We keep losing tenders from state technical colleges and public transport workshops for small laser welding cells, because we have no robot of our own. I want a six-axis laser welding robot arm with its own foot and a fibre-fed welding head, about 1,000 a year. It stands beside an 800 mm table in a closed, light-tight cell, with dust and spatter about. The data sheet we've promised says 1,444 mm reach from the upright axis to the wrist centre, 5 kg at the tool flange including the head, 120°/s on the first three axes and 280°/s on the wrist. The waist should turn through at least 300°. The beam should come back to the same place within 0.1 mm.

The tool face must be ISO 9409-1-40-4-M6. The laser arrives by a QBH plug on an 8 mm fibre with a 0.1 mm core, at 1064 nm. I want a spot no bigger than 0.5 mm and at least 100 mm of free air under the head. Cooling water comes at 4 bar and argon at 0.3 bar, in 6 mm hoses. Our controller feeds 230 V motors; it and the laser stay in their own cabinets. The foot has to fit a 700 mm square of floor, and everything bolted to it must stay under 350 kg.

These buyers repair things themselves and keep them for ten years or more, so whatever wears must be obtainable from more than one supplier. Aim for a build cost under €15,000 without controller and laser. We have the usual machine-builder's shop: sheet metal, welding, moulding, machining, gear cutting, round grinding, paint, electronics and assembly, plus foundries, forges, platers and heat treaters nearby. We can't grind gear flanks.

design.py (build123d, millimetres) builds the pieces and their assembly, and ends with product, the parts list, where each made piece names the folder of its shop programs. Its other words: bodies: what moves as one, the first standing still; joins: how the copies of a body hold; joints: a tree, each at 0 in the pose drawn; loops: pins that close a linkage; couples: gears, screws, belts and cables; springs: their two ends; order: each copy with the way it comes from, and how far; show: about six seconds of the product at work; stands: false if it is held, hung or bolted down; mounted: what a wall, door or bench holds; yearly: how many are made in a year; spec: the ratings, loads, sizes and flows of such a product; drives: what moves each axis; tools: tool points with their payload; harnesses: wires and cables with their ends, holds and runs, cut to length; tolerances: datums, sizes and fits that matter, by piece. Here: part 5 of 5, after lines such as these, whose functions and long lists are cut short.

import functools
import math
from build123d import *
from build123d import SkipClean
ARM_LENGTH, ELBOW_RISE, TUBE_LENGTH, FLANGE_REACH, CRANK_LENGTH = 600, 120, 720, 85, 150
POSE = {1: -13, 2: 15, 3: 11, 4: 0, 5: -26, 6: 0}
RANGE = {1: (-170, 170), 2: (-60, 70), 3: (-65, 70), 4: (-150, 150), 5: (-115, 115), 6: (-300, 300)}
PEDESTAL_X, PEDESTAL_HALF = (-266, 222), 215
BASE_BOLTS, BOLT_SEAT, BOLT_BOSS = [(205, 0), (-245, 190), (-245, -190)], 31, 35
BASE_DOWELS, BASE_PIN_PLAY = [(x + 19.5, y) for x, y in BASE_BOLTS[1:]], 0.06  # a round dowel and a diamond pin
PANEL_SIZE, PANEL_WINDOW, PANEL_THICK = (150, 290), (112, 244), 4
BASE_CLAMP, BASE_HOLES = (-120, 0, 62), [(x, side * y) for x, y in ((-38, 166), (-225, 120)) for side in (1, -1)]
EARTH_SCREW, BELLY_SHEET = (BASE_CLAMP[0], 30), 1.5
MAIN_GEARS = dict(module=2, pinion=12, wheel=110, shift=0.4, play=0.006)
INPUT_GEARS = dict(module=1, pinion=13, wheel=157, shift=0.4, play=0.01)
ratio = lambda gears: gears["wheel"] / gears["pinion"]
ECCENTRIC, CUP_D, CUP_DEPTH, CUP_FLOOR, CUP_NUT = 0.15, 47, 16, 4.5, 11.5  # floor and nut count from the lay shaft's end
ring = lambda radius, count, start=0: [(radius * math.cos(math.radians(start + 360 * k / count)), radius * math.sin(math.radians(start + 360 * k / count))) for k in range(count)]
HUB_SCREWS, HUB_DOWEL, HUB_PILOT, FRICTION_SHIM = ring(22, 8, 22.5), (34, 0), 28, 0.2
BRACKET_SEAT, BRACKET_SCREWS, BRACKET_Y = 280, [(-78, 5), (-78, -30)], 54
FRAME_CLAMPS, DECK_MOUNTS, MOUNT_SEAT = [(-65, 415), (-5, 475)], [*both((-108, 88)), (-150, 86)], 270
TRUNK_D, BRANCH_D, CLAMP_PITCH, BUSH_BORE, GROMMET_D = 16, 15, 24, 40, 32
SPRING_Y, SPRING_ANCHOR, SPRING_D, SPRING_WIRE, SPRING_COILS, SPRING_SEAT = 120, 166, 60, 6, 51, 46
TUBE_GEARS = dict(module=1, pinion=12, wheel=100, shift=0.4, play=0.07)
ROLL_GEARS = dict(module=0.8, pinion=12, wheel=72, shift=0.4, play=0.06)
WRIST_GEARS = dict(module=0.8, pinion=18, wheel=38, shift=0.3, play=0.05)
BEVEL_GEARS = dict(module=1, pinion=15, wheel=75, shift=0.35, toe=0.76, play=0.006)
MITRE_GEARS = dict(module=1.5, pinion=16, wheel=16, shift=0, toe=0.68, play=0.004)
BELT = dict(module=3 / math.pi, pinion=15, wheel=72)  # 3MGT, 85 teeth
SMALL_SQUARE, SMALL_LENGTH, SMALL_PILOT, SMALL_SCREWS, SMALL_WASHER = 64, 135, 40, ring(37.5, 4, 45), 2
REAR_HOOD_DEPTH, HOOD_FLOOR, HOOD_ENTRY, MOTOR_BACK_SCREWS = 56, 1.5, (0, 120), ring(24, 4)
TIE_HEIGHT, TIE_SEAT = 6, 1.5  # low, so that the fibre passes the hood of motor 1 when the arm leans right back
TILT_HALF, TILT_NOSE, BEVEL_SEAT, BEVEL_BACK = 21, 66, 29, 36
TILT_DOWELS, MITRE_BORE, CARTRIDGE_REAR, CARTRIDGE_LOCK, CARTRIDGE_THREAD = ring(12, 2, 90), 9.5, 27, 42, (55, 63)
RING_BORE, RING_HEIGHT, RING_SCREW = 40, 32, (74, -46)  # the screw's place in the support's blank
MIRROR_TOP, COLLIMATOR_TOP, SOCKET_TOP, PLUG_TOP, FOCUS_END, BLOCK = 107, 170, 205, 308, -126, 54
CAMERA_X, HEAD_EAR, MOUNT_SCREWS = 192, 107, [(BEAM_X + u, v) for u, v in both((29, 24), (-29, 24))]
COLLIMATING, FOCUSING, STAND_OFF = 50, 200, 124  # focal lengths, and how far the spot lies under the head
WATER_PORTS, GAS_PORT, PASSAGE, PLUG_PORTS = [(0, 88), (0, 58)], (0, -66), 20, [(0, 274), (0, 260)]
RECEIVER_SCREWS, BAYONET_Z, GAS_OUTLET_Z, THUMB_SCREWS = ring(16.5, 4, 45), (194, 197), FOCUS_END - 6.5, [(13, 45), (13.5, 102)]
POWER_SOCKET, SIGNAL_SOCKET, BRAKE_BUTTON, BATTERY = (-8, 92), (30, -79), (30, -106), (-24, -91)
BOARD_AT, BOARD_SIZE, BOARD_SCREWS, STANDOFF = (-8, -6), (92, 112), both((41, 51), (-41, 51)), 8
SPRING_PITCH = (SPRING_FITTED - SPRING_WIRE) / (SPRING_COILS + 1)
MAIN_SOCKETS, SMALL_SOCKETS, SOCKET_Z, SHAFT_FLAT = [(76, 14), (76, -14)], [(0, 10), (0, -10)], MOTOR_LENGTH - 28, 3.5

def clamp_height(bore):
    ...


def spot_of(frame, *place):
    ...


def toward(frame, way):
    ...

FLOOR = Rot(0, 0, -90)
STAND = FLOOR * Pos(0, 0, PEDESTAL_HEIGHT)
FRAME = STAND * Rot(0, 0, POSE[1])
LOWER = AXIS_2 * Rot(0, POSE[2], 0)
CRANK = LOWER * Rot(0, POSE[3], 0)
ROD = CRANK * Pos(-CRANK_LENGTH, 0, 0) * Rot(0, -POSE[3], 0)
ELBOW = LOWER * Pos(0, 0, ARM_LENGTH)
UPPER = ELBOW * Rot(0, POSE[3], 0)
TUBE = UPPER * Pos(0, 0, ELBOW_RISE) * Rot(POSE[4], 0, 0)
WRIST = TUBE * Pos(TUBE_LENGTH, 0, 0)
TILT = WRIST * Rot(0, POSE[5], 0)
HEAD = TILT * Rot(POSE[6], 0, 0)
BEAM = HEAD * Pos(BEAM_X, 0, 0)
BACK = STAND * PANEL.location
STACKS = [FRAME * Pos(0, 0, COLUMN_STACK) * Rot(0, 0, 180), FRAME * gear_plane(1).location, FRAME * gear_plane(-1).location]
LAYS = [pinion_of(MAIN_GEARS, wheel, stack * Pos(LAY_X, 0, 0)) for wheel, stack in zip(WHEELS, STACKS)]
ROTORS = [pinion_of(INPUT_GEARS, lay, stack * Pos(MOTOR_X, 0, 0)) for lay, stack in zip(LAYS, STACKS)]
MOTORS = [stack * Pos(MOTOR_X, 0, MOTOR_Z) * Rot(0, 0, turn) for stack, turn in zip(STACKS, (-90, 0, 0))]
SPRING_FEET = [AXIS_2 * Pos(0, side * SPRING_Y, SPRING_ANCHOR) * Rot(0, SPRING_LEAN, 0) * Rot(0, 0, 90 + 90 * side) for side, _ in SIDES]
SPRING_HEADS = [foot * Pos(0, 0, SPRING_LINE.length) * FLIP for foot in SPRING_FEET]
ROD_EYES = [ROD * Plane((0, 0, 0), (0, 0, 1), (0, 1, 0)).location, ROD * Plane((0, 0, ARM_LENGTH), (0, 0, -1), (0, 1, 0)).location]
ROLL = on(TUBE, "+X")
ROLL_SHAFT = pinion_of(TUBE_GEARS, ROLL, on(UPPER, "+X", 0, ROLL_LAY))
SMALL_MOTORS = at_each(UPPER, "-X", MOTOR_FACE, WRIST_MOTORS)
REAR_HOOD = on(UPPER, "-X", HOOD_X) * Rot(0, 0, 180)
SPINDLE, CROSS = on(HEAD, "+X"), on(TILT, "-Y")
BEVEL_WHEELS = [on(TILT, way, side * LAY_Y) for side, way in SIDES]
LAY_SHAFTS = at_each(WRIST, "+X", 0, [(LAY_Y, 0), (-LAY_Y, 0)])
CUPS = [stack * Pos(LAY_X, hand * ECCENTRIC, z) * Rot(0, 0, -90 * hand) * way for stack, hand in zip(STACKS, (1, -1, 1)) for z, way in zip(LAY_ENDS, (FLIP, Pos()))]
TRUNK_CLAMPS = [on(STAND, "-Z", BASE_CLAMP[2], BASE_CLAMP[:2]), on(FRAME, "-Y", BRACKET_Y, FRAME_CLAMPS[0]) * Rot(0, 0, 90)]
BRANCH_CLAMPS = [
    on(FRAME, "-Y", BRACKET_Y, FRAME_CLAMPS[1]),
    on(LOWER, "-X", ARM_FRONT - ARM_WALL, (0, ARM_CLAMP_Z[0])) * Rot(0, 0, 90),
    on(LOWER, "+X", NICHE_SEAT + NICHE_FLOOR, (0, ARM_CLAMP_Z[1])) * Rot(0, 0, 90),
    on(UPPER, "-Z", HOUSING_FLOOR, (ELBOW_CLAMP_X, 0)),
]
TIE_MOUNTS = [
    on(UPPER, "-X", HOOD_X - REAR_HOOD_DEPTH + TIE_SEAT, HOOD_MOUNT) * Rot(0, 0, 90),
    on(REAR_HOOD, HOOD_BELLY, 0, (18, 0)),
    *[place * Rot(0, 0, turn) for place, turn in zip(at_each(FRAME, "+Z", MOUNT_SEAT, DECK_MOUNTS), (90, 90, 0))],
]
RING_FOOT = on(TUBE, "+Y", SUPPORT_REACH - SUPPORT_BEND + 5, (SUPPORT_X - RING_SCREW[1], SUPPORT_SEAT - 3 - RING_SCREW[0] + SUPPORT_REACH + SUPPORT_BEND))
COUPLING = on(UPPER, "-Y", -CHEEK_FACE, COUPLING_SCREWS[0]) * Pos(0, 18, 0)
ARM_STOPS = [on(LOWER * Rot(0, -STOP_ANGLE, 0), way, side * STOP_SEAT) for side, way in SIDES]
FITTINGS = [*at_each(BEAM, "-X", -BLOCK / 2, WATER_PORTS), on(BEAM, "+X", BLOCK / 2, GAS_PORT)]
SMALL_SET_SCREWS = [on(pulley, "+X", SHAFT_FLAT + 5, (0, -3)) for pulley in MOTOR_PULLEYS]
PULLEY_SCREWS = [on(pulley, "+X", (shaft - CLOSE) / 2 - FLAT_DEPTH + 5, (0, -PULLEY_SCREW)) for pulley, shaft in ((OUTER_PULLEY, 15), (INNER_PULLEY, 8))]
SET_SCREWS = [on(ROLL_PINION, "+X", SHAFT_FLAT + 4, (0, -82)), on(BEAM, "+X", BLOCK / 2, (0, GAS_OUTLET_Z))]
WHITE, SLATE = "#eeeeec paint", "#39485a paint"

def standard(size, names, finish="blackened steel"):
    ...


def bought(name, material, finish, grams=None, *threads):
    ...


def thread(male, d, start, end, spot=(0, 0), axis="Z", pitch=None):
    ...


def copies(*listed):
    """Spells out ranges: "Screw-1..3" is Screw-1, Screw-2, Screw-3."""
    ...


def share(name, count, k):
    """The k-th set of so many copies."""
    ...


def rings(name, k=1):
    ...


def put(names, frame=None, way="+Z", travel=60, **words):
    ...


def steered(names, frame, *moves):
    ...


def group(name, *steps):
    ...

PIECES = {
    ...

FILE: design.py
    "Standoff": bought("hexagon spacer M3 x 8, male and female", "brass", "brass", None, thread(True, 3, 0, -PANEL_THICK), thread(False, 3, STANDOFF, 2)),
    "Battery": bought("lithium backup battery pack 3.6 V 2.6 Ah, primary, with fuse and lead", "PVC", "blue plastic", 30),
    **{f"{name} lens": bought(f"fused silica plano-convex asphere 25, focal length {focal}, coated for 1064 nm", "glass", "clear") for name, focal in (("Collimating", COLLIMATING), ("Focusing", FOCUSING))},
    "Lens ring": bought("lens retaining ring M27 x 1", "aluminium", "black paint", None, thread(True, 27, 3, 8, pitch=1)),
    "Glass seal": {"bought": "ORING 26x1.5", "material": "rubber FKM"},
    "Cover glass": bought("fused silica cover glass 30 x 2", "glass", "clear"),
    "Beam splitter": bought("mounted dichroic mirror, 1064 nm, M8 stem", "glass", "aluminium", 50, thread(True, 8, 0, 16)),
    "Mirror knob": bought("knurled nut M8 x 24", "aluminium", "black paint", None, thread(False, 8, 0, 10)),
    "Rod mirror": bought("mounted 45 degree rod mirror 18", "aluminium", "black paint"),
    "Camera": bought("miniature video camera with lens, 12 V 1 W, M12 x 0.5", "aluminium", "#8c4650 paint", 40, thread(True, 12, 0, -8, pitch=0.5)),
    "Thumb screw": bought("knurled thumb screw DIN 464 M3", "steel", "chrome", None, thread(True, 3, 0, -7)),
    "Fibre socket": bought("QBH receiver with bayonet lock, dust seal and interlock contacts", "stainless steel 304", "chrome", 130),

    "Fibre plug": bought("QBH plug of the delivery fibre", "stainless steel 304", "chrome", 200),
    "Hose fitting": bought("push-in fitting M5 for hose 6, with seal", "brass", "chrome", 4, thread(True, 5, 0, -3.5)),
    "Tie mount": bought("screw-on cable tie mount 22 x 16", "PA6", "#d8d8d4 plastic", 3),
    "Guide ring": bought("hinged hose guide ring 40 with M5 insert", "PA6", "#e8e8e4 plastic", 12, thread(False, 5, 0, 7)),
    "Media coupling": bought("multiple coupling for three 6 mm hoses and a video line", "aluminium", "aluminium", 110),
    **standard("ISO4762 M5x16", "Coupling screw", "zinc steel"), **standard("ISO4762 M5x8", "Ring screw", "zinc steel"), **standard("ISO10642 M5x10", "Tie screw", "zinc steel"),
    "Water plug": bought("taper plug DIN 906 M8 x 1, coated with sealant", "stainless steel 304", "stainless steel", None, thread(True, 8, 0, -8, pitch=1)),
    **{name: bought(f"diamond locating pin {size}, hardened and ground, shank p6", "steel", "blackened steel") for name, size in (("Diamond pin", "8 x 20"), ("Tilt dowel", "4 x 20"), ("Drive pin", "4 x 12"), ("Base diamond pin", f"10 x 28, head {10 - BASE_PIN_PLAY:g}"))},
    "Cross pin": bought("coiled spring pin ISO 8748 3 x 20", "spring steel", "blackened steel"),
    **standard("ISO4017 M16x60", "Base bolt"), **standard("ISO7089 M16", "Base washer", "zinc steel"),
    **standard("ISO2338 10x28", "Base dowel"), **standard("ISO4762 M12x12", "Stop screw", WHITE), **standard("ISO4762 M4x16", "Wrist motor screw", "zinc steel"), **standard("ISO10642 M4x12", "Bevel screw"),
    **standard("ISO2338 8x20", "Dowel"), **standard("ISO2338 6x45", "Housing dowel"), **standard("ISO2338 6x16", "Short dowel"),
    **standard("ISO4762 M10x40", "Column screw"), **standard("ISO4762 M8x45", "Cover screw", WHITE), **standard("ISO4762 M8x40", "Rod screw"),
    **standard("ISO4762 M8x30", "Bottom screw", WHITE), **standard("ISO4762 M10x30", "Hub screw"), **standard("ISO4762 M8x20", "Motor screw", WHITE), **standard("ISO4762 M8x16", "Crank screw"),
    **standard("ISO4762 M6x80", "Fork screw"), **standard("ISO4762 M6x55", "Housing screw"), **standard("ISO4762 M6x40", "Carrier screw"),
    **standard("ISO4762 M6x16", "Plate screw, Bracket screw, Buffer screw", "zinc steel"), **standard("ISO4762 M6x14", "Eye screw, Tool screw"),
    **standard("ISO4762 M5x40", "Base clamp screw, Elbow clamp screw"), **standard("ISO4762 M5x25", "Tube screw"), **standard("ISO4762 M5x20", "Head screw"),
    **standard("ISO4762 M5x14", "Arm clamp screw", "zinc steel"), **standard("ISO4762 M5x12", "Support screw", "zinc steel"),
    **standard("ISO4762 M5x10", "Hub cap screw, Frame clamp screw, Guard screw, Earth screw", "zinc steel"),
    **standard("ISO4762 M4x60", "Rear hood screw"), **standard("ISO4762 M4x25", "Block screw"), **standard("ISO4762 M4x10", "Hood screw, Shield screw, Belly screw", "zinc steel"),
    **standard("ISO4762 M4x8", "Socket screw"), **standard("ISO4762 M4x5", "Strap screw"),
    **standard("ISO4762 M3x20", "Fibre socket screw"), **standard("ISO4762 M3x16", "Glass screw"), **standard("ISO4762 M3x12", "Mount screw, Closing screw"), **standard("ISO4762 M3x6", "Board screw"),
    **standard("ISO10642 M4x20", "Tilt screw"), **standard("ISO10642 M4x12", "Elbow cap screw", WHITE), **standard("ISO10642 M3x10", "Wrist cap screw", WHITE),
    **standard("ISO4026 M5x8", "Spacer screw"), **standard("ISO4026 M4x4", "Set screw, Cartridge screw"), **standard("ISO4026 M3x5", "Small set screw, Pulley screw"),
}

# Screws and locknuts go in with thread-locking compound, which also seals the motor screws that open into the oil.
# The faces of the three gear covers take flange sealant. Neither compound is drawn or listed as a join
# Axes 1 to 3 run in oil; the gears of axis 4 are greased like those of the wrist

# Threads between made pieces
PIECES["Eccentric cup"]["threads"] = [thread(True, 20, CUP_NUT - 1.5, CUP_NUT + 6.5, pitch=1)]
PIECES["Cartridge"]["threads"] = [thread(True, 35, *CARTRIDGE_THREAD, pitch=1.5)]
PIECES["Tilt housing"]["threads"] = [thread(False, 35, TILT_NOSE, CARTRIDGE_THREAD[0] - 1, axis="X", pitch=1.5)]
PIECES["Collimator"]["threads"] = [thread(True, 32, MIRROR_TOP - 10, MIRROR_TOP - 3, pitch=1)]
PIECES["Cooling block"]["threads"] = [thread(False, 32, MIRROR_TOP, MIRROR_TOP - 12, pitch=1)]

# The shaft and the housing of each bearing
OUTPUTS, COVERS = ["Column wheel-1", "Shoulder wheel-1", "Shoulder wheel-2"], ["Frame-1", "Left cover-1", "Right cover-1"]
CASES = ["Bottom cover-1", "Frame-1", "Frame-1"]
SEATS = {
    "Main": list(zip(OUTPUTS, CASES)),
    "Tail": list(zip(OUTPUTS, COVERS)),
    "Pinion": [(f"Pinion shaft-{k // 2 + 1}", f"Eccentric cup-{k + 1}") for k in range(6)],
    "Support": [("Bearing carrier-1", "Lower arm-1")],
    "Rod": [("Crank pin-1", "Parallel rod-1"), ("Rod pin-1", "Parallel rod-1")],
    "Elbow": [("Elbow pin-1", "Elbow housing-1"), ("Elbow pin-2", "Elbow housing-1")],
    "Eye": list(zip(copies("Shoulder screw-1..2, Elbow pin-1..2"), copies("Spring eye-1..4"))),
    "Rear": [("Arm tube-1", "Elbow housing-1")],
    "Front": [("Arm tube-1", "Elbow housing-1")],
    "Roll pinion": [("Roll pinion shaft-1", "Elbow housing-1")],
    "Roll": [("Roll pinion shaft-1", "Belt case-1")],
    "Steady": [("Roll motor pinion-1", "Belt case-1")],
    "Shaft": [("Outer shaft-1", housing) for housing in ("Belt case-1", "Shaft plate-1", "Shaft plate-1")],
    "Pilot": [("Inner shaft-1", "Motor plate-1"), ("Inner shaft-1", "Wrist fork-1")],
    "Fork": [(shaft, "Wrist fork-1") for shaft in ("Long lay shaft-1", "Short lay shaft-1") for _ in range(2)],
    "Tilt": [("Trunnion-1", "Wrist cap-1"), ("Cross shaft-1", "Wrist cap-2")],
    "Cross": [("Cross shaft-1", "Tilt housing-1")],
    "Mitre": [("Mitre gear-2", "Tilt housing-1")],
    "Flange": [("Tool flange-1", "Cartridge-1")] * 2,
}
# Seals, dowels and spring pins are drawn at the size of their holes; they are sold with their interference.
# Bearing rings on a seat of their own size are a push fit against a shoulder, and are listed as pressed
PRESSED = {
    **{f"{name} bearing {which}-{k + 1}": host for name, seats in SEATS.items() for k, seat in enumerate(seats) for which, host in zip(("inner", "outer"), seat)},
    **dict(zip(copies("Main seal-1..3, Tail seal-1..3"), CASES + COVERS)),
    **dict(zip(copies("Dowel-1..6, Diamond pin-1..3"), ["Base-1", *OUTPUTS[1:]] + ["Frame-1"] * 6)),
    **{f"Cross pin-{k}": f"Motor pinion-{k}" for k in (1, 2, 3)},
    **{f"Input wheel-{k}": f"Pinion shaft-{k}" for k in (1, 2, 3)},
    **dict(zip(copies("Bevel pinion-1..2, Mitre gear-1..2"), ["Long lay shaft-1", "Short lay shaft-1", "Tool flange-1", "Cross shaft-1"])),
    **{f"{name} pinion-1": f"{name} shaft-1" for name in ("Outer", "Inner")},
    **{f"Needle bearing-{k}": "Wrist fork-1" for k in (1, 2)},
    **{f"Tilt dowel-{k}": "Tilt housing-1" for k in (1, 2)},
    **{f"Grease plug-{k}": f"Wrist cap-{k}" for k in (1, 2)},
    **{f"Drive pin-{k}": "Cross shaft-1" for k in (1, 2)},
    **{f"{name}-{k}": host for name, host in (("Elbow pin", "Lower arm-1"), ("Tilt seal", "Wrist fork-1"), ("Elbow seal", "Elbow housing-1"), ("Belt plug", "Belt case-1")) for k in (1, 2)},
    **dict(zip(copies("End cap-1..2, Stop sleeve-1..2, Cable bush-1..2"), copies("Left cover-1, Right cover-1, Stop screw-1, Stop screw-3, Base-1, Column wheel-1"))),
    **dict.fromkeys(copies("Base plug-1..4"), "Base-1"),
    **dict.fromkeys(copies("Base dowel-1, Base diamond pin-1"), "Top plate-1"),
    **{f"Housing dowel-{k}": "Elbow housing-1" for k in (1, 2)},
    **dict(zip(copies("Guide tube-1..2, Guide rod-1..2"), copies("Spring plug-1..4"))),
    "Tube seal-1": "Elbow housing-1", "Flange seal-1": "Cartridge-1", "Short dowel-1": "Arm tube-1", "Short dowel-2": "Tool flange-1",
    "Stop pin-1": "Base-1", "Crank pin-1": "Crank-1", "Roll wheel-1": "Roll pinion shaft-1",
    "Camera tube-1": "Head body-1", "Rod mirror-1": "Head body-1", "Rod pin-1": "Elbow housing-1",
}

MAIN_SHIMS = [["Column shim-1", "Column grease ring-1"], ["Main shim-1"], ["Main shim-2"]]
LAY_SHIMS = [["Lay shim-1", "Lay grease ring-1"], ["Pinion shim-1"], ["Pinion shim-2"]]
BODIES = {
    "base": ["Floor plate-1", "Top plate-1", "Base-1", "Column wheel-1"],
    "frame": copies(
        "Frame-1, Bottom cover-1, Bottom screw-1..12, Left cover-1, Right cover-1, Cover screw-1..24, Hub cap-1..2, Hub cap screw-1..6, Oil plug-1..3, Dipstick-1, Magnet plug-1",
        "Eccentric cup-1..6, Cup link-1..3, Cup seal-1..6, Cup nut-1..6, Closing screw-3..6",
        "Main motor-1..3, Motor seal-1..3, Motor screw-1..12, Motor hood-1..3, Hood screw-1..9, Bearing carrier-1, Carrier screw-1..16, Carrier washer-1..16, Anchor spacer-1..2, Shoulder screw-1..2",
        "Cable bracket-1, Bracket screw-1..2, Trunk clamp-2, Trunk clamp cap-2, Branch clamp-1, Branch clamp cap-1, Frame clamp screw-1..4, Tie mount-3..5, Tie screw-3..5",
    ),
    "lower arm": copies(
        "Lower arm-1, Shoulder wheel-1, Main shim-1, Friction shim-1, Hub screw-1..8, Buffer-1, Buffer screw-1, Cable guard-1, Guard screw-1..2",
        "Stop screw-1..4, Lower rod buffer-1, Upper rod buffer-1, Branch clamp-2..3, Branch clamp cap-2..3, Closing screw-7..10, Arm clamp screw-1..4, Eye washer-1..2, Eye screw-1..2",
    ),
    "crank": copies("Crank-1, Shoulder wheel-2, Main shim-2, Friction shim-2, Hub screw-9..16, Crank washer-1, Crank screw-1"),
    "rod": copies("Parallel rod-1, Rod circlip-1..2"),
    "upper arm": copies(
        "Elbow housing-1, Rod sleeve-1, Rod screw-1, Elbow shim-1..2, Elbow cap-1..2, Elbow cap screw-1..8, Belt case-1, Motor plate-1, Housing screw-1..6, Belt-1..2",
        "Wrist motor-1..3, Wrist motor screw-1..12, Rear hood-1, Rear hood screw-1..3, Grommet-1, Branch clamp-4, Branch clamp cap-4, Elbow clamp screw-1..2",
        "Small washer-1..15, Hood floor-1, Closing screw-11..12, Tie mount-1..2, Tie screw-1..2, Media coupling-1, Coupling screw-1..2",
    ),
    "tube": copies(
        "Arm tube-1, Tube shim-1, Tube wheel-1, Tube screw-1..6, Shaft plate-1, Fibre support-1, Support screw-1..2, Guide ring-1, Ring screw-1",
        "Wrist fork-1, Fork screw-1..4, Lay spacer-1..2, Spacer screw-1..2, Wrist cap-1..2, Wrist cap screw-1..8",
    ),
    "tilt": copies("Tilt housing-1, Trunnion-1, Bevel shim-1, Bevel wheel-1, Tilt shim-1, Tilt screw-1..4, Cartridge-1, Cartridge shim-1, Cartridge screw-1"),
    "flange": copies(
        "Tool flange-1, Locknut-1, Centring ring-1, Head bracket-1, Tool screw-1..4, Head body-1, Head screw-1..4",
        "Mirror mount-1, Mount screw-1..4, Beam splitter-1, Mirror knob-1, Cooling block-1, Block screw-1..8, Collimator-1, Fibre socket-1, Fibre socket screw-1..4",
        "Lens shim-1, Collimating lens-1, Focusing lens-1, Lens ring-1..2, Glass seal-1, Thumb screw-1..2",
        "Set screw-2, Fibre plug-1, Focus housing-1, Cover glass-1, Glass holder-1, Glass screw-1..2, Camera-1, Spatter shield-1, Shield screw-1..2, Water plug-1, Hose fitting-1..3",
    ),
    **{f"lay shaft {k}": copies(f"Pinion shaft-{k}, Key-{k}", *LAY_SHIMS[k - 1]) for k in (1, 2, 3)},
    **{f"rotor {k}": copies(f"Main rotor-{k}, Motor pinion-{k}") for k in (1, 2, 3)},
    "lay shaft 4": ["Roll pinion shaft-1"],
    "lay shaft 5": ["Long lay shaft-1"],
    "lay shaft 6": ["Short lay shaft-1"],
    "rotor 4": copies("Wrist rotor-1, Roll motor pinion-1, Steady ring-1, Set screw-1"),
    "rotor 5": copies("Wrist rotor-2, Motor pulley-1, Small set screw-1"),
    "rotor 6": copies("Wrist rotor-3, Motor pulley-2, Small set screw-2"),
    "drive shaft 5": copies("Outer shaft-1, Outer key-1, Outer pulley-1, Pulley screw-1"),
    "drive shaft 6": copies("Inner shaft-1, Wear ring-1..2, Inner key-1, Inner pulley-1, Pulley screw-2"),
    "cross shaft": copies("Cross shaft-1, Bevel shim-2, Bevel screw-1..4, Tilt shim-2"),
    "bevel wheel 6": ["Bevel wheel-2"],
    **{f"spring foot {k}": [f"Spring eye-{k}", f"Spring plug-{k}", f"Balancing spring-{k}"] for k in (1, 2)},
    **{f"spring head {k}": [f"Spring eye-{k + 2}", f"Spring plug-{k + 2}"] for k in (1, 2)},
}


def body_of(copy):
    return body_of(PRESSED[copy]) if copy in PRESSED else next(body for body, listed in BODIES.items() if copy in listed)


for pressed in PRESSED:
    BODIES[body_of(pressed)].append(pressed)


def hinge(moves, parent, frame, way="+Z", name=None):
    return {"name": name or moves, "type": "hinge", "on": parent, "moves": moves, "at": frame.position, "axis": toward(frame, way)}


def robot_axis(k, moves, parent, frame, way, **words):
    return {**hinge(moves, parent, frame, way, f"axis {k}"), "range": [end - POSE[k] for end in RANGE[k]], **words}


# Axis 5 has its whole range with the head turned crosswise.
# Axes 1 to 3 have stops just past their ranges; the wrist's axes end at the controller's limits
ARM_HELD = {f"axis {k}": 0 for k in (1, 2, 3, 4)}
JOINTS = [
    robot_axis(1, "frame", "base", STACKS[0], "+Z"),
    robot_axis(2, "lower arm", "frame", LOWER, "+Y"),
    robot_axis(3, "upper arm", "lower arm", UPPER, "+Y"),
    hinge("crank", "frame", CRANK, "+Y"),
    hinge("rod", "crank", ROD, "+Y"),
    robot_axis(4, "tube", "upper arm", TUBE, "+X"),
    robot_axis(5, "tilt", "tube", TILT, "+Y", after={**ARM_HELD, "axis 6": 90}),
    robot_axis(6, "flange", "tilt", HEAD, "+X", after={**ARM_HELD, "axis 5": 0}),
    *[hinge(f"lay shaft {k + 1}", "frame", LAYS[k]) for k in range(3)],
    *[hinge(f"rotor {k + 1}", "frame", MOTORS[k]) for k in range(3)],
    hinge("lay shaft 4", "upper arm", ROLL_SHAFT),
    *[hinge(f"rotor {k + 4}", "upper arm", SMALL_MOTORS[k], "-Z") for k in range(3)],
    *[hinge(f"lay shaft {k + 5}", "tube", LAY_SHAFTS[k]) for k in range(2)],
    *[hinge(f"drive shaft {k}", "tube", ROLL) for k in (5, 6)],
    hinge("cross shaft", "tilt", CROSS),
    hinge("bevel wheel 6", "tube", BEVEL_WHEELS[1]),
    *[hinge(f"spring foot {k + 1}", "frame", SPRING_FEET[k], "+Y") for k in range(2)],
    *[{**hinge(f"spring head {k + 1}", f"spring foot {k + 1}", SPRING_FEET[k]), "type": "slide"} for k in range(2)],
]


def geared(follows, drive, gears, pinion, wheel, sense=-1):
    return {"follows": follows, "drive": drive, "ratio": sense * ratio(gears), "between": [pinion, wheel]}


COUPLES = [
    *[geared(f"lay shaft {k}", drive, MAIN_GEARS, f"Pinion shaft-{k}", OUTPUTS[k - 1], sense) for k, drive, sense in ((1, "axis 1", 1), (2, "axis 2", -1), (3, "crank", 1))],
    *[geared(f"rotor {k}", f"lay shaft {k}", INPUT_GEARS, f"Motor pinion-{k}", f"Input wheel-{k}") for k in (1, 2, 3)],
    geared("lay shaft 4", "axis 4", TUBE_GEARS, "Roll pinion shaft-1", "Tube wheel-1"),
    geared("rotor 4", "lay shaft 4", ROLL_GEARS, "Roll motor pinion-1", "Roll wheel-1"),
    geared("lay shaft 5", "axis 5", BEVEL_GEARS, "Bevel pinion-1", "Bevel wheel-1", 1),
    geared("drive shaft 5", "lay shaft 5", WRIST_GEARS, "Outer pinion-1", "Long lay shaft-1"),
    {**geared("rotor 5", "drive shaft 5", BELT, "Motor pulley-1", "Outer pulley-1", 1), "belt": "Belt-1"},
    geared("cross shaft", "axis 6", MITRE_GEARS, "Mitre gear-2", "Mitre gear-1"),
    geared("lay shaft 6", "bevel wheel 6", BEVEL_GEARS, "Bevel pinion-2", "Bevel wheel-2", 1),
    geared("drive shaft 6", "lay shaft 6", WRIST_GEARS, "Inner pinion-1", "Short lay shaft-1"),
    {**geared("rotor 6", "drive shaft 6", BELT, "Motor pulley-2", "Inner pulley-1", 1), "belt": "Belt-2"},
]


def gear_groups(k):
    """Cones are pressed on their shafts, and outer rings into their cups, on the bench. The output wheel's outer rings go into their seats beforehand, and are listed with their cones"""
    lay, stack = LAYS[k - 1], STACKS[k - 1]
    upper = [f"Input wheel-{k}", *LAY_SHIMS[k - 1], f"Pinion bearing inner-{2 * k}", f"@cup {2 * k}", f"Cup seal-{2 * k}"]
    lower = [f"Pinion bearing inner-{2 * k - 1}", f"Cup link-{k}", f"@cup {2 * k - 1}", f"Cup seal-{2 * k - 1}"]
    return [
        *[group(f"cup {n}", put(f"Eccentric cup-{n}"), put(f"Pinion bearing outer-{n}", CUPS[n - 1], "-Z")) for n in (2 * k - 1, 2 * k)],
        group(f"lay gears {k}", put(f"Pinion shaft-{k}"), put(f"Key-{k}", lay, "+X"), *[put(names, lay) for names in upper], *[put(names, lay, "-Z") for names in lower]),
        group(
            f"gears {k}", put(OUTPUTS[k - 1]), put(rings("Main", k), stack, "-Z"), *[put(names, stack) for names in (*MAIN_SHIMS[k - 1], rings("Tail", k))],
            *[put(names, stack, "-Z") for names in (f"Dowel-{k}", f"Friction shim-{k - 1}") if k > 1], put(f"@lay gears {k}", stack, "+X", 90),
        ),
    ]


def main_motor(k):
    motor = MOTORS[k - 1]
    return [
        group(f"motor {k}", put(f"Main motor-{k}, Main rotor-{k}"), put(f"Motor pinion-{k}", motor, "-Z"), put(f"Cross pin-{k}", ROTORS[k - 1], "+X", 130), put(f"Motor seal-{k}", motor, "-Z")),
        put(f"@motor {k}", motor, travel=520 if k == 1 else 90), put(share("Motor screw", 4, k), motor, travel=520 if k == 1 else 200),
        put(f"Motor hood-{k}", motor, travel=400 if k == 1 else 60), put(share("Hood screw", 3, k), motor),
    ]


def shoulder_gearbox(k):
    stack = STACKS[k - 1]
    pieces = [
        f"Main seal-{k}", f"@gears {k}", share("Hub screw", len(HUB_SCREWS), k - 1), f"Dowel-{k + 3}, Diamond pin-{k}", COVERS[k - 1], share("Cover screw", 12, k - 1),
        f"Tail seal-{k}", f"Hub cap-{k - 1}", share("Hub cap screw", 3, k - 1), f"Oil plug-{k}", f"Cup nut-{2 * k}",
    ]
    return [*[put(names, stack, travel=160) for names in pieces], steered(f"Cup nut-{2 * k - 1}", FRAME, (0, 8 if k == 3 else -8, 0), (-240, 0, 320)), put(f"End cap-{k - 1}", stack), *main_motor(k)]


def keyed_pulley(k, name):
    return [steered(f"{name} key-1", UPPER, (0, 0, 5), (-80, 0, 0)), put(f"{name} pulley-1", UPPER, "-X", 150), put(f"Pulley screw-{k}", PULLEY_SCREWS[k - 1], travel=110)]


def lay_cartridge(k, shaft):
    pieces = [rings("Fork", 2 * k - 1), f"Lay spacer-{k}", rings("Fork", 2 * k), f"Needle bearing-{k}", f"Bevel pinion-{k}"]
    return group(f"lay cartridge {k}", put(shaft), *[put(names, WRIST, "+X") for names in pieces])


def balancer(k):
    foot, head = SPRING_FEET[k - 1], SPRING_HEADS[k - 1]
    wound_on = [{**steered(names, foot, (0, 0, 4 * SPRING_PITCH), (0, 0, 320)), "lead": SPRING_PITCH, "at": foot.position} for names in (f"Balancing spring-{k}", f"@spring head {k}")]
    return [
        group(f"spring head {k}", put(f"Spring eye-{k + 2}"), put(rings("Eye", k + 2), head, "+Y"), put(f"Spring plug-{k + 2}", head), put(f"Guide rod-{k}", head)),
        group(f"balancer {k}", put(f"Spring eye-{k}"), put(rings("Eye", k), foot, "+Y"), put(f"Spring plug-{k}", foot), put(f"Guide tube-{k}", foot), *wound_on, put(f"Anchor spacer-{k}", foot, "-Y")),
    ]


CLAMPS, CLAMP_CAPS = copies("Trunk clamp-1..2, Branch clamp-1..4"), copies("Trunk clamp cap-1..2, Branch clamp cap-1..4")


def closed(k):
    return [put(names, (TRUNK_CLAMPS + BRANCH_CLAMPS)[k - 1], travel=130) for names in (CLAMP_CAPS[k - 1], share("Closing screw", 2, k))]


def hung(k, way):
    """A balancer, held at its length by a spreader, slides on to the elbow pin and swings down behind its lug."""
    swing = {"at": SPRING_HEADS[k - 1].position, "axis": toward(LOWER, "+Y"), "angle": 20}
    return [
        put(f"@balancer {k}", UPPER, way, 80, turn=swing), put(f"Eye washer-{k}", UPPER, way), put(f"Eye screw-{k}", UPPER, way),
        put(f"Shoulder screw-{k}", SPRING_FEET[k - 1], "+Y"),
    ]


ORDER = [
    put("Floor plate-1"), put("Side wall-1..2", FLOOR), put("Rear wall-1", FLOOR, "-X"), put("Gusset-1..4", FLOOR, travel=300), put("Top plate-1", FLOOR), put("Base dowel-1, Base diamond pin-1, Anchor-1..4", FLOOR),
    *[step for k in (1, 2, 3) for step in gear_groups(k)],
    group("foot", put("Base-1"), put("Dowel-1, Stop pin-1, Base plug-1..4", STAND), put("Cable bush-1", STAND, "-Z", 120)),
    # The four clamps on the frame and in the lower arm are closed on the harness on the bench, and go in with it from above the column
    *[group(f"clamp {k}", put(CLAMPS[k - 1]), *closed(k)) for k in (2, 3, 4, 5)],
    group("cable bracket", put("Cable bracket-1"), put("@clamp 2", FRAME, "-Y"), put("@clamp 3", FRAME, "-Y"), put("Frame clamp screw-1..4", FRAME, "+Y")),
    group("rod", put("Parallel rod-1"), put(rings("Rod"), ROD, "+Y"), put(rings("Rod", 2), ROD, "+Y"), put("Rod circlip-1..2", ROD, "+Y")),
    group("linkage", put("Crank-1"), *[put(names, CRANK, "+Y") for names in ("Crank pin-1", "@rod", "Crank washer-1", "Crank screw-1")]),
    group(
        "lower arm", put("Lower arm-1"), put("Lower rod buffer-1, Upper rod buffer-1", LOWER, "-X"),
        *[put(names, place) for k, place in enumerate(ARM_STOPS, 1) for names in (share("Stop screw", 2, k), f"Stop sleeve-{k}")],
        put("Buffer-1, Cable guard-1", LOWER, "+X"), put("Buffer screw-1", LOWER, "+X"), put("Guard screw-1", LOWER, "+Y"), put("Guard screw-2", LOWER, "-Y"),
        put(rings("Support"), LOWER, "-Y"), put("Bearing carrier-1", LOWER, "-Y"), steered("@linkage", LOWER, (0, 18, 0), (-200, 0, 0)),
    ),
    group(
        "spindle", put("Cartridge-1"), put(rings("Flange"), TILT, "-X"), put(rings("Flange", 2), TILT, "+X"), put("Flange seal-1", TILT, "+X"), put("Tool flange-1", TILT, "+X", 80),
        put("Locknut-1", TILT, "-X"), put("Mitre gear-1", TILT, "-X"), put("Cartridge shim-1", TILT, "-X"),
    ),
    group("tilt housing", put("Tilt housing-1"), put(rings("Cross"), TILT, "+Y")),
    group(
        "cross shaft", put("Mitre gear-2"),
        *[put(names, TILT, "-Y") for names in (rings("Mitre"), "Cross shaft-1", "Drive pin-1..2", "Bevel shim-2", "Bevel wheel-2", "Bevel screw-1..4", "Tilt shim-2", rings("Tilt", 2))],
    ),
    group("inner shaft", put("Inner shaft-1"), put("Wear ring-1", WRIST, "-X", 180), put("Wear ring-2", WRIST, "+X", 150), put("Inner pinion-1", WRIST, "+X"), put(rings("Pilot", 2), WRIST, "+X")),
    group("outer shaft", put("Outer shaft-1"), *[put(names, WRIST, "+X") for names in (rings("Shaft", 2), "Shaft plate-1", rings("Shaft", 3), "Outer pinion-1")]),
    lay_cartridge(1, "Long lay shaft-1"), lay_cartridge(2, "Short lay shaft-1"),
    group(
        "wrist", put("Wrist fork-1"), *[put(names, WRIST, "-X", 120) for names in ("@inner shaft", "@lay cartridge 2", "@lay cartridge 1")], put("@tilt housing", WRIST, "+X", 90),
        *[put(names, WRIST, "+Y") for names in ("Spacer screw-1", "Trunnion-1", "Tilt seal-1", "Bevel shim-1", "Bevel wheel-1", "Tilt dowel-1..2", "Tilt screw-1..4", "Tilt shim-1", rings("Tilt"))],
        put("Spacer screw-2", WRIST, "-Y"), put("Tilt seal-2", WRIST, "-Y"), put("@cross shaft", WRIST, "-Y", 80),
        *[put(names, WRIST, "+Y") for names in ("Wrist cap-1", "Wrist cap screw-1..4", "Grease plug-1")],
        *[put(names, WRIST, "-Y") for names in ("Wrist cap-2", "Wrist cap screw-5..8", "Grease plug-2")],
        put("@spindle", TILT, "+X", 80), put("Cartridge screw-1", TILT, "-Z"),
    ),
    group("roll gears", put("Roll pinion shaft-1"), put("Roll wheel-1", UPPER, "-X"), put(rings("Roll"), UPPER, "-X")),
    group("roll pinion", put("Roll motor pinion-1"), put(rings("Steady"), UPPER, "+X"), put("Steady ring-1", UPPER, "+X")),
    group("motor 4", put("Wrist motor-1, Wrist rotor-1"), put("@roll pinion", UPPER, "+X"), put("Set screw-1", SET_SCREWS[0])),
    *[group(f"motor {k + 4}", put(f"Wrist motor-{k + 1}, Wrist rotor-{k + 1}"), put(f"Motor pulley-{k}", UPPER, "+X"), put(f"Small set screw-{k}", SMALL_SET_SCREWS[k - 1])) for k in (1, 2)],
    group("fibre support", put("Fibre support-1"), put("Guide ring-1", RING_FOOT), put("Ring screw-1", RING_FOOT, "-Z")),
    group(
        "upper arm", put("Elbow housing-1"), put(rings("Front"), UPPER, "+X"), put("Tube seal-1", UPPER, "+X"), put("Arm tube-1", UPPER, "+X", 180),
        *[put(names, UPPER, "-X", 220) for names in (rings("Rear"), rings("Roll pinion"), "Tube shim-1", "Tube wheel-1", "Tube screw-1..6", "@roll gears", "Housing dowel-1..2", "Belt case-1")],
        *[put(names, UPPER, "+X", 800) for names in ("Short dowel-1", "@outer shaft", "@wrist")], steered("Fork screw-1, Fork screw-3", UPPER, (106, 0, 0), (0, 0, 40)), put("Fork screw-2, Fork screw-4", UPPER, "+X", 110),
        put(rings("Shaft"), UPPER, "-X"), *keyed_pulley(1, "Outer"), put("Belt-1", UPPER, "-X", 150), *keyed_pulley(2, "Inner"),
        *[put(names, UPPER, "-X", 220) for names in ("Belt-2", rings("Pilot"), "Motor plate-1", "Housing screw-1..6", "@motor 4", "@motor 5", "@motor 6", "Small washer-1..12", "Wrist motor screw-1..12")],
        put("Belt plug-1..2", UPPER, "-Z", 130), put("@fibre support", UPPER), put("Support screw-1..2", UPPER),
    ),
    *balancer(1), *balancer(2),
    group(
        "connector plate", put("Connector plate-1"), put("Power socket-1, Signal socket-1, Brake button-1", BACK), put("Socket screw-1..4", BACK),
        *[put(names, BACK, "-Z") for names in ("Socket nut-1..2, Standoff-1..4, Battery-1", "Battery strap-1, Measurement board-1", "Strap screw-1..2, Board screw-1..4")],
    ),
    group(
        "robot", put("Frame-1"),
        *[put(names, FRAME, "-Z", 200) for names in ("@gears 1", "Dowel-4, Diamond pin-1", "Bottom cover-1", "Bottom screw-1..12", "Cup nut-1", "Main seal-1", "Oil plug-1", "@foot", "Column screw-1..8")],
        put("Tail seal-1, Cable bush-2, Cup nut-2, Dipstick-1, Tie mount-3..5", FRAME), put("Tie screw-3..5", FRAME), put("Magnet plug-1", FRAME, "+Y"), *main_motor(1),
        # It comes down 5 forward of its place, so that the bearing carrier clears the rear stop
        steered("@lower arm", FRAME, (5, 0, 0), (0, 0, 300)), *shoulder_gearbox(2), put("Carrier washer-1..16", FRAME, "-Y"), put("Carrier screw-1..16", FRAME, "-Y", 100), *shoulder_gearbox(3),
        put("@upper arm", UPPER, travel=160),
        *[put(names, UPPER, way, 110) for k, way in ((1, "+Y"), (2, "-Y")) for names in (f"Elbow pin-{k}", f"Elbow seal-{k}", rings("Elbow", k), f"Elbow shim-{k}", f"Elbow cap-{k}", share("Elbow cap screw", 4, k))],
        # The sleeve backs the bearing's inner ring while a C-press drives the pin in
        put("Rod sleeve-1", UPPER, "-Y", 100), put("Rod pin-1", UPPER, "+Y", 140), put("Rod screw-1", UPPER, "-Y"), *hung(1, "+Y"), *hung(2, "-Y"),
        put("Trunk clamp-1, Earth screw-1", STAND, "-Z", 90), put("Branch clamp-4", UPPER, "-Z", 130),
        steered("@clamp 5", LOWER, (6, 0, 0), (0, 0, -120), (19, 22, 0), (0, 0, -220), (-150, 0, 0), (0, 0, 230), (0, 200, 0)), put("Arm clamp screw-3..4", LOWER, "-X"),
        steered("@clamp 4", LOWER, (-5, 22, 0), (0, 0, -175), (-150, 0, 0), (0, 0, 230), (0, 200, 0)), put("Arm clamp screw-1..2", LOWER, "+X"),
        put("@cable bracket", FRAME, travel=250), put("Bracket screw-1..2", FRAME), put("Hood floor-1", REAR_HOOD),
        # The harness's lower tail, with bare ends and flat board plugs only, drops through the column; then the clamps in the base and at the elbow are closed on it
        *closed(1), put("Base clamp screw-1..2", STAND, "-Z", 90), *closed(6), put("Elbow clamp screw-1..2", UPPER, "-Z", 140),
        put("@connector plate", BACK), put("Plate screw-1..4", BACK), put("Belly plate-1", STAND, "-Z"), put("Belly screw-1..10", STAND, "-Z"),
        # The six small plugs pass the open hole of the rear hood one by one, and it hangs on the branch while they are plugged; the split grommet comes last
        put("Rear hood-1", REAR_HOOD), put("Small washer-13..15", REAR_HOOD), put("Rear hood screw-1..3", REAR_HOOD, travel=80), put("Grommet-1, Tie mount-1", REAR_HOOD), put("Tie screw-1", REAR_HOOD),
        put("Tie mount-2", TIE_MOUNTS[1], travel=20), put("Tie screw-2", TIE_MOUNTS[1], travel=20),
    ),
    put("@robot", STAND), put("Base washer-1..3", STAND, travel=90),
    *[steered(f"Base bolt-{k}", STAND, (0, 0, 70), (x * (y == 0), y, 0)) for k, (x, y) in enumerate(BASE_BOLTS, 1)], put("Media coupling-1", COUPLING), put("Coupling screw-1..2", COUPLING),
    group("cooling block", put("Cooling block-1"), put("Water plug-1", HEAD, "-Z"), put("Hose fitting-1..2", HEAD, "-X")),
    group("beam splitter", put("Mirror mount-1"), put("Beam splitter-1", HEAD, "-Y"), put("Mirror knob-1", HEAD, "+Y")),
    group("collimator", put("Collimator-1"), *[put(names, HEAD, "-Z") for names in ("Lens shim-1", "Collimating lens-1", "Lens ring-1")], put("Fibre socket-1", HEAD), put("Fibre socket screw-1..4", HEAD)),
    group("focus", put("Focus housing-1"), put("Focusing lens-1", HEAD), put("Lens ring-2", HEAD), put("Hose fitting-3", HEAD, "+X")),
    group("cover glass", put("Glass holder-1"), put("Glass seal-1", HEAD), put("Cover glass-1", HEAD), put("Set screw-2", HEAD, "+X")),
    *[put(names, HEAD, "+X", 130) for names in ("Centring ring-1, Short dowel-2", "Head bracket-1", "Tool screw-1..4", "Head body-1", "Head screw-1..4", "Rod mirror-1")],
    put("@beam splitter", HEAD, "+Y", 70), put("Mount screw-1..4", HEAD, "+Y"),
    *[put(names, HEAD, travel=160) for names in ("@cooling block", "Block screw-1..4", "Camera tube-1", "Camera-1", "@collimator")], put("Thumb screw-1..2", HEAD, "+X"),
    put("Fibre plug-1", HEAD, turn={"at": BEAM.position, "axis": toward(BEAM, "+Z"), "angle": 90}),
    *[put(names, HEAD, "-Z", 130) for names in ("@focus", "Block screw-5..8", "@cover glass", "Glass screw-1..2")], put("Spatter shield-1", HEAD, "-Y"), put("Shield screw-1..2", HEAD, "-Y"),
]


# ---------------------------------------------------------------- Wiring
# The controller, with its six drivers, brake outputs and two-channel stop circuit, and the laser source with its chiller stand in cabinets of their own.
# Motor rails: 230 V three-phase from the drivers, 3.4 A for each of axes 1 to 3 and 1.1 A for 4 to 6, by the power socket and the arm harness.
# Through axis 1 their cores lie bared and loose, to share the twist;
# there a common copper braid carries the six screens on to the power socket's frame, apart from the resolver cables, and is left out
# The controller fuses every rail. Earth goes from the power socket to each motor, and to a screw of its own in the base.
# Brake rail: 24 V from the controller, 0.5 A a motor, by the brake button and a splice; a stop opens the motor contactors and lets the brakes fall.
# Pressed, the button feeds the brakes from a standing 24 V, so that the arm, hung in a sling, can be moved by hand.
# Signal rail: 24 V, 0.1 A and the serial link, by the signal socket and the link lead to the measurement board.
# The board excites and reads the six resolvers by screened pairs, whose screens it earths through its standoffs.
# A 3.6 V battery keeps their counts of turns: the board then wakes for 0.1 ms in 20 and draws 0.2 mA, which lasts 18 months.
# Head: light by the fibre; cooling water, shielding gas and the camera's 12 V, 0.1 A by the conduit from the media coupling.
# The cell's own lines plug into the coupling's other side, and are left out


def end(copy, by, frame, place, way, **words):
    return {"on": copy, "by": by, "at": spot_of(frame, *place), "out": toward(frame, way), **words}


def hold(frame, place, way="+X", **words):
    return {**words, "at": spot_of(frame, *place), "along": toward(frame, way)}


def tied(k, d, **words):
    return hold(TIE_MOUNTS[k - 1], (0, 0, TIE_HEIGHT + d / 2), tie=f"Tie mount-{k}", **words)


def led(frame, *places):
    return [spot_of(frame, *place) for place in places]


def guided(y, z):
    """A line's way through the guide ring, in which it slides."""
    return led(RING_FOOT, *[(x, -z, RING_HEIGHT + y) for x in (30, 0, -30)])


def motor_ends(k):
    copy, motor, sockets, mouth, way = (f"Main motor-{k}", MOTORS[k - 1], MAIN_SOCKETS, SOCKET_Z, "-Z") if k < 4 else (f"Wrist motor-{k - 3}", SMALL_MOTORS[k - 4], SMALL_SOCKETS, SMALL_LENGTH, "+Z")
    plugs = zip((f"motor{k}", f"resolver{k}"), ("M17 6", "M12 8") if k < 4 else ("Mini-Fit 2x3", "Micro-Fit 2x4"), sockets)
    return {
        **{name: end(copy, by, motor, (*spot, mouth), way, row=toward(motor, "+X"), keyed="numbered sleeves") for name, by, spot in plugs},
        f"board{k}": {"board": "Measurement board-1", "ref": f"J{k}", "keyed": "numbered sleeves"},
    }


def motor_cores(k):
    """Pin, net, colour and amps of a motor's phases and earth."""
    amps = 3.4 if k < 4 else 1.1
    return [(1, f"U{k}", "brown", amps), (2, f"V{k}", "black", amps), (3, f"W{k}", "grey", amps), (4, "PE", "green-yellow", 0)]


def motor_wires(k):
    """A motor cable's cores where they are bared, through axis 1 and under the rear hood; and the brake's pair."""
    cores = []
    for pin, net, colour, amps in motor_cores(k):
        core, size = 4 * (k - 1) + pin, f"0.75 mm2 PTFE 600 V {colour}"
        cores.append([net, f"power.{6 * (k - 1) + pin}", f"jackets.{core}", size, amps])
        if k > 3:
            cores.append([net, f"hood.{core - 12}", f"motor{k}.{pin}", size, amps])
    return [*cores, ["BRAKES", "splice.1", f"motor{k}.5", "AWG24 PTFE 600 V red", 0.5], ["0V", f"power.{6 * k}", f"motor{k}.6", "AWG24 PTFE 600 V blue", 0.5]]


def motor_cable(k):
    cores = [[net, str(4 * (k - 1) + pin), str(pin if k < 4 else 4 * (k - 4) + pin), colour, amps] for pin, net, colour, amps in motor_cores(k)]
    return {"kind": "4x0.75 screened PTFE 600 V robot cable", "d": 6, "from": "jackets", "to": f"motor{k}" if k < 4 else "hood", "cores": cores}


def resolver_cable(k):
    cores = zip(("EXC", "MID", f"SIN{k}", "MID", f"COS{k}", "MID", "SCREEN"), ("white", "brown", "green", "yellow", "grey", "pink", "screen"))
    return {"kind": "3x2x0.08 screened robot cable", "d": 3.5, "from": f"board{k}", "to": f"resolver{k}", "cores": [[net, str(pin), str(pin), colour, 0.02] for pin, (net, colour) in enumerate(cores, 1)]}


AXES, SOCKET_BACK = range(1, 7), PANEL_THICK - 10
POWER_PINS = {str(pin + 1): spot_of(BACK, POWER_SOCKET[0] + 7 * (pin // 6 - 2.5), POWER_SOCKET[1] + 4 * (pin % 6 - 2.5), SOCKET_BACK) for pin in range(36)}
ARM_HARNESS = {
    "name": "Arm",
    "after": "Hood floor-1",

    "ends": {
        "power": end("Power socket-1", "spring", BACK, (*POWER_SOCKET, SOCKET_BACK), "-Z", pins=POWER_PINS),
        "button": end("Brake button-1", "solder", BACK, (*BRAKE_BUTTON, -26), "-Z", row=toward(BACK, "+X"), pitch=4),
        "jackets": hold(FRAME, (FRAME_CLAMPS[0][0], BRACKET_Y - clamp_height(TRUNK_D), FRAME_CLAMPS[0][1] + 22), "+Z", by="strip", body="frame"),
        "hood": hold(REAR_HOOD, (*HOOD_ENTRY, REAR_HOOD_DEPTH - 7), "-Z", by="strip", body="upper arm"),
        "splice": hold(STAND, (-262, -70, 55), by="splice"),
        **{name: plug for k in AXES for name, plug in motor_ends(k).items()},
    },
    "holds": {
        "trunk1": hold(TRUNK_CLAMPS[0], (0, 0, clamp_height(TRUNK_D)), by="Trunk clamp-1", after="Base clamp screw-1"),
        "trunk2": hold(TRUNK_CLAMPS[1], (0, 0, clamp_height(TRUNK_D)), by="Trunk clamp-2"),
        **{f"branch{k}": hold(BRANCH_CLAMPS[k - 1], (0, 0, clamp_height(BRANCH_D)), by=f"Branch clamp-{k}") for k in (1, 2, 3)},
        "branch4": hold(BRANCH_CLAMPS[3], (0, 0, clamp_height(BRANCH_D)), by="Branch clamp-4", after="Elbow clamp screw-1"),
        "grommet": hold(REAR_HOOD, (*HOOD_ENTRY, REAR_HOOD_DEPTH), "-Z", by="Grommet-1", after="Grommet-1"),
        "belly": tied(2, BRANCH_D, after="Tie screw-2"),
        **{f"tie{k}": tied(mount, 10) for k, mount in ((1, 5), (2, 3), (3, 4))},
        "base": hold(STAND, (-220, 0, 42)),
        "deck": hold(FRAME, (-118, 0, 350), "-Z"),
    },
    "runs": [
        {"via": ["power", 215, "base"], "cover": "ties"},
        ["button", 110, "splice", 95, "base"],
        *[[f"board{k}", length, "base"] for k, length in zip(AXES, (185, 185, 185, 175, 175, 180))],
        {"via": ["base", 105, "trunk1", 500, *led(STAND, (-35, 0, 50), (0, 0, 110), (0, 0, 280)), "trunk2", 22, "jackets"], "cover": "grey sleeve"},
        {"via": ["jackets", 215, *led(FRAME, (-100, 33, 478), (-132, 30, 420)), "deck"], "cover": "grey sleeve"},
        {"via": ["deck", 138, *led(FRAME, (-122, 45, 305)), "tie1"], "cover": "grey sleeve"},
        *[{"via": ["deck", 120, f"tie{k}"], "cover": "grey sleeve"} for k in (2, 3)],
        *[{"via": [f"tie{k}", length, f"motor{k}"], "cover": "grey sleeve"} for k, length in ((1, 95), (2, 150), (3, 165))],
        *[[f"tie{k}", length, f"resolver{k}"] for k, length in ((1, 76), (2, 170), (3, 160))],
        {"via": ["jackets", 82, "branch1", 445, *led(LOWER, (-10, 25, 0), (50, 5, 120)), "branch2", 205, "branch3", 280, *led(ELBOW, (0, 0, -10)), "branch4"], "cover": "sleeve"},
        {"via": ["branch4", 200, *led(UPPER, (-125, 0, 44), (-170, 0, 74), (-215, 0, 56)), "belly", 380, *led(UPPER, (-345, 0, 8), (-425, 0, 40), (-380, 0, 121)), "grommet", 7, "hood"], "cover": "sleeve"},
        *[["hood", length, plug] for plug, length in dict(motor4=62, resolver4=120, motor5=78, resolver5=78, motor6=78, resolver6=78).items()],
    ],
    "wires": [
        *[wire for k in AXES for wire in motor_wires(k)],
        ["BRAKE", "power.5", "button.1", "AWG20 red", 3], ["BRAKES", "button.2", "splice.1", "AWG20 red", 3], ["RELEASE", "power.11", "button.3", "AWG20 orange", 3],
    ],
    "cables": [cable(k) for k in AXES for cable in (motor_cable, resolver_cable)],
}
EARTH_LEAD = {
    "name": "Earth",
    "after": "Earth screw-1",
    "ends": {
        "socket": end("Power socket-1", "screw", BACK, (POWER_SOCKET[0] + 27, POWER_SOCKET[1], SOCKET_BACK), "-Z"),
        "base": end("Earth screw-1", "ring M5", STAND, (*EARTH_SCREW, BASE_CLAMP[2]), "+Y", row=toward(STAND, "-Z")),
    },
    "runs": [["base", 270, *led(STAND, (-135, 70, 48), (-200, 90, 40), (-265, 92, 55), (-295, 92, 105)), "socket"]],
    "wires": [["PE", "socket.1", "base.1", "2.5 mm2 green-yellow"]],
}
LINK_LEAD = {
    "name": "Link",
    "after": "Board screw-1",
    "ends": {"socket": end("Signal socket-1", "lead", BACK, (*SIGNAL_SOCKET, -12), "-Z"), "board": {"board": "Measurement board-1", "ref": "J7"}},
    "runs": [{"via": ["socket", 60, "board"], "cover": "twisted"}],
    # M12, A-coded (IEC 61076-2-101): 1 brown +24 V, 2 white, 3 blue 0 V, 4 black
    "wires": [[net, f"socket.{pin}", f"board.{post}", f"AWG24 {colour}", 0.1] for pin, (net, colour, post) in enumerate((("+24V", "brown", 1), ("LINK_A", "white", 3), ("GND", "blue", 2), ("LINK_B", "black", 4)), 1)],
}
BATTERY_LEAD = {
    "name": "Battery",
    "after": "Board screw-1",
    "ends": {"cell": end("Battery-1", "lead", BACK, (BATTERY[0], BATTERY[1] + 19, -18), "-Z"), "board": {"board": "Measurement board-1", "ref": "J8"}},
    "runs": [["cell", 50, "board"]],
    "wires": [["BATTERY", "cell.1", "board.1", "AWG24 red", 0.01], ["GND", "cell.2", "board.2", "AWG24 black", 0.01]],
}
# Fibre and conduit slide in the guide ring, so that the wrist draws its slack from their whole length
FIBRE_D = 8
FIBRE = {
    "name": "Fibre",
    "ends": {
        "head": end("Fibre socket-1", "lead", BEAM, (0, 0, PLUG_TOP), "+Z", drawn="Fibre plug-1"),
        # The fibre goes on in a slack loop to the laser cabinet on the floor; its drawn end turns with the frame
        "laser": {"by": "open", "body": "frame", "at": spot_of(FRAME, -263, 300, 837), "out": spot_of(FRAME, 3, -2, -3) - FRAME.position},
    },
    "holds": {"rear": tied(1, FIBRE_D)},
    "runs": [[
        "head", 1640, *led(UPPER, (675, 30, 550), (645, 65, 495), (655, 105, 360), (645, 105, 240), (555, 90, 180)),
        *guided(7, -7), *led(UPPER, (130, 55, 200), (-30, 20, 216), (-262, 40, 200)),
        "rear", 1430, *led(FRAME, (60, 60, 1057), (70, 62, 899), (15, 75, 620), (-42, 120, 582), (-109, 190, 655)), "laser",
    ]],
    "cables": [{"kind": "fibre", "d": FIBRE_D, "from": "laser", "to": "head"}],
}
MEDIA = {
    "name": "Media",
    "ends": {
        "coupling": end("Media coupling-1", "fitting", COUPLING, (-28, 0, 18), "-X"),
        **{name: end(f"Hose fitting-{k}", "fitting", FITTINGS[k - 1], (0, 0, 15), "+Z") for k, name in ((1, "water"), (3, "gas"))},
        "return": end("Fibre plug-1", "fitting", BEAM, (-20, *PLUG_PORTS[1]), "-X"),
        "camera": end("Camera-1", "lead", HEAD, (CAMERA_X, -12, 128), "-Y"),
    },
    "holds": {"fan": hold(HEAD, (45, 30, 112))},
    "runs": [
        {"via": ["coupling", 1290, *led(UPPER, (-100, -150, 145), (-90, -110, 212), (-10, -35, 226), (160, 40, 210)), *guided(-5, 5)[::-1], *led(UPPER, (560, 65, 200)), "fan"], "cover": "sleeve"},
        ["fan", 76, "water"],
        ["fan", 275, *led(HEAD, (90, 35, 170), (40, 30, 225)), "return"],
        ["fan", 385, *led(HEAD, (120, -45, 105), (205, -45, 70), (228, -10, -10)), "gas"],
        ["fan", 215, *led(HEAD, (105, -30, 125), (170, -50, 128)), "camera"],
    ],
    "cables": [
        *[{"kind": "white PU hose 6x4", "d": 6, "from": "coupling", "to": port} for port in ("water", "return", "gas")],
        {"kind": "4x0.08 screened robot cable", "from": "coupling", "to": "camera", "amps": 0.1},
    ],
}
WATER_LOOP = {
    "name": "Water loop",
    "ends": {"block": end("Hose fitting-2", "fitting", FITTINGS[1], (0, 0, 15), "+Z"), "plug": end("Fibre plug-1", "fitting", BEAM, (-20, *PLUG_PORTS[0]), "-X")},
    "runs": [["block", 465, *led(HEAD, (45, -5, 100), (-5, 0, 210), (65, 0, 315)), "plug"]],
    "cables": [{"kind": "white PU hose 6x4", "d": 6, "from": "block", "to": "plug"}],
}
COIL = [(-10 - 14 * k + 50 * v, -20 + 130 * u, 98 - 72 * v) for k, (u, v) in enumerate(ring(1, 6, 120) * 2)]
SPARE_CABLE = {
    "name": "Spare cable",
    "after": "Anchor-4",
    "ends": {name: {"by": "open", "at": spot_of(FLOOR, PEDESTAL_X[0] - 5, y, 48), "out": toward(FLOOR, "+X")} for name, y in (("controller", 110), ("cell", -60))},
    "runs": [["controller", 1900, *led(FLOOR, (-80, 160, 24), (50, 90, 22), *COIL), "cell"]],
    "cables": [{"kind": "grey 25x0.75 cable", "d": 16, "from": "controller", "to": "cell", "amps": 1}],
}
HARNESSES = [ARM_HARNESS, EARTH_LEAD, LINK_LEAD, BATTERY_LEAD, FIBRE, MEDIA, WATER_LOOP, SPARE_CABLE]


def move(seconds, *angles, **words):
    return {"move": {f"axis {k}": angle for k, angle in zip(AXES, angles)}, "seconds": seconds, **words}


SEAM = [(-1, -17, 23, -26, -9, 21), (2, 3, 1, -22, -6, 19), (4, 24, -29, -24, 3, 23), (14, 23, -27, 4, 4, -3), (25, 26, -31, 31, 2, -29)]
SHOW = [
    move(1, -10, -46, 34, -37, 4, 32),
    move(0.5, -7, -39, 41, -37, -8, 32),
    *[move(0.7, *angles, steady=True) for angles in SEAM],
    move(1.2, 0, 0, 0, 0, 0, 0),
]

# The drivers limit the peaks to what the pinions of axes 1 to 3, the tilt bearings and the mitre gears bear
MAIN_DRIVE = {"rated": 440, "peak": 1000, "speed": 120, "brake": True}
product = {
    "name": "Six-axis laser welding robot",
    "yearly": 1000,
    "pieces": PIECES,
    "bodies": BODIES,
    "joins": [
        *[[copy, host, "press"] for copy, host in PRESSED.items() if copy != "Steady bearing outer-1"],  # that ring floats in its bore
        *[[f"Stop sleeve-{k}", f"Stop screw-{2 * k}", "press"] for k in (1, 2)],
        *[[f"Rod circlip-{k}", "Parallel rod-1", "snap"] for k in (1, 2)],
        ["Steady ring-1", "Roll motor pinion-1", "snap"],
        *[[f"Wear ring-{k}", "Inner shaft-1", "snap"] for k in (1, 2)],
        # MAG fillet welds
        *[[wall, plate, "weld"] for wall in copies("Side wall-1..2, Rear wall-1") for plate in ("Floor plate-1", "Top plate-1")],
        *[["Rear wall-1", wall, "weld"] for wall in copies("Side wall-1..2")],
        *[[f"Gusset-{k}", other, "weld"] for k in (1, 2, 3, 4) for other in ("Floor plate-1", f"Side wall-{(k + 1) // 2}")],
    ],
    "joints": JOINTS,
    "loops": [
        # The wrist is a differential: the bevel wheel of axis 6 turns by axes 5 and 6 together.
        # Four screws and two fitted pins lock it to the cross shaft; it stands as a body of its own, closed by a loop
        {"between": ["bevel wheel 6", "cross shaft"], "at": spot_of(CROSS, *TILT_DOWELS[0], BEVEL_SEAT + 2), "axis": toward(TILT, "+Y")},
        {"between": ["rod", "upper arm"], "at": ROD_EYES[1].position, "axis": toward(UPPER, "+Y")},
        *[{"between": [f"spring head {k + 1}", "lower arm"], "at": head.position, "axis": toward(LOWER, "+Y")} for k, head in enumerate(SPRING_HEADS)],
    ],
    "couples": COUPLES,
    "springs": [
        {"copy": f"Balancing spring-{k + 1}", "from": [f"spring foot {k + 1}", spot_of(SPRING_FEET[k], 0, 0, SPRING_SEAT)], "to": [f"spring head {k + 1}", spot_of(SPRING_HEADS[k], 0, 0, SPRING_SEAT)]}
        for k in range(2)
    ],
    "drives": [
        *[{"joint": f"axis {k}", "by": [f"Main motor-{k}", f"Main rotor-{k}"], **MAIN_DRIVE} for k in (1, 2)],
        {"joint": "axis 3", "by": ["Main motor-3", "Main rotor-3"], **MAIN_DRIVE, "with": "axis 2"},
        {"joint": "axis 4", "by": ["Wrist motor-1", "Wrist rotor-1"], "rated": 30, "peak": 85, "speed": 280, "brake": True},
        {"joint": "axis 5", "by": ["Wrist motor-2", "Wrist rotor-2"], "rated": 28, "peak": 40, "speed": 280, "brake": True, "with": "axis 4"},
        # The motor of axis 6 turns with axis 4 as well as with axis 5
        {"joint": "axis 6", "by": ["Wrist motor-3", "Wrist rotor-3"], "rated": 8, "peak": 12, "speed": 280, "brake": True, "with": "axis 5"},
    ],
    "tools": [{"on": "Tool flange-1", "at": spot_of(HEAD, FLANGE_REACH, 0, 0), "payload_kg": 5}],
    # The holes for the tilt dowels' round shanks are reamed through trunnion and housing screwed together, which then stay a set
    "tolerances": {"together": [["Trunnion", "Tilt housing"]]},
    "order": ORDER,
    "harnesses": HARNESSES,
    "show": SHOW,
    # It is anchored to the floor of a guarded, light-tight cell, which keeps hands from the linkage
    "stands": False,
    "mounted": copies("Floor plate-1, Anchor-1..4"),
    "spec": {
        "grams": 313500,  # 225 kg for the arm, and an estimated 85 kg of pedestal and 3.5 kg of head
        "volts": 230,
        "mates": [["Tool flange-1", "PCD 40"]],
        "loads": [{"on": "Tool flange-1", "newtons": 50, "way": [0, 0, -1]}],
        "flows": [
            {"of": "water", "bar": 4, "in": spot_of(FITTINGS[0], 0, 0, -5), "out": spot_of(FITTINGS[1], 0, 0, -5), "bore": 2},
            {"of": "argon", "bar": 0.3, "in": spot_of(FITTINGS[2], 0, 0, -5), "out": spot_of(BEAM, 13, 0, GAS_OUTLET_Z), "bore": 2},
        ],
    },
}
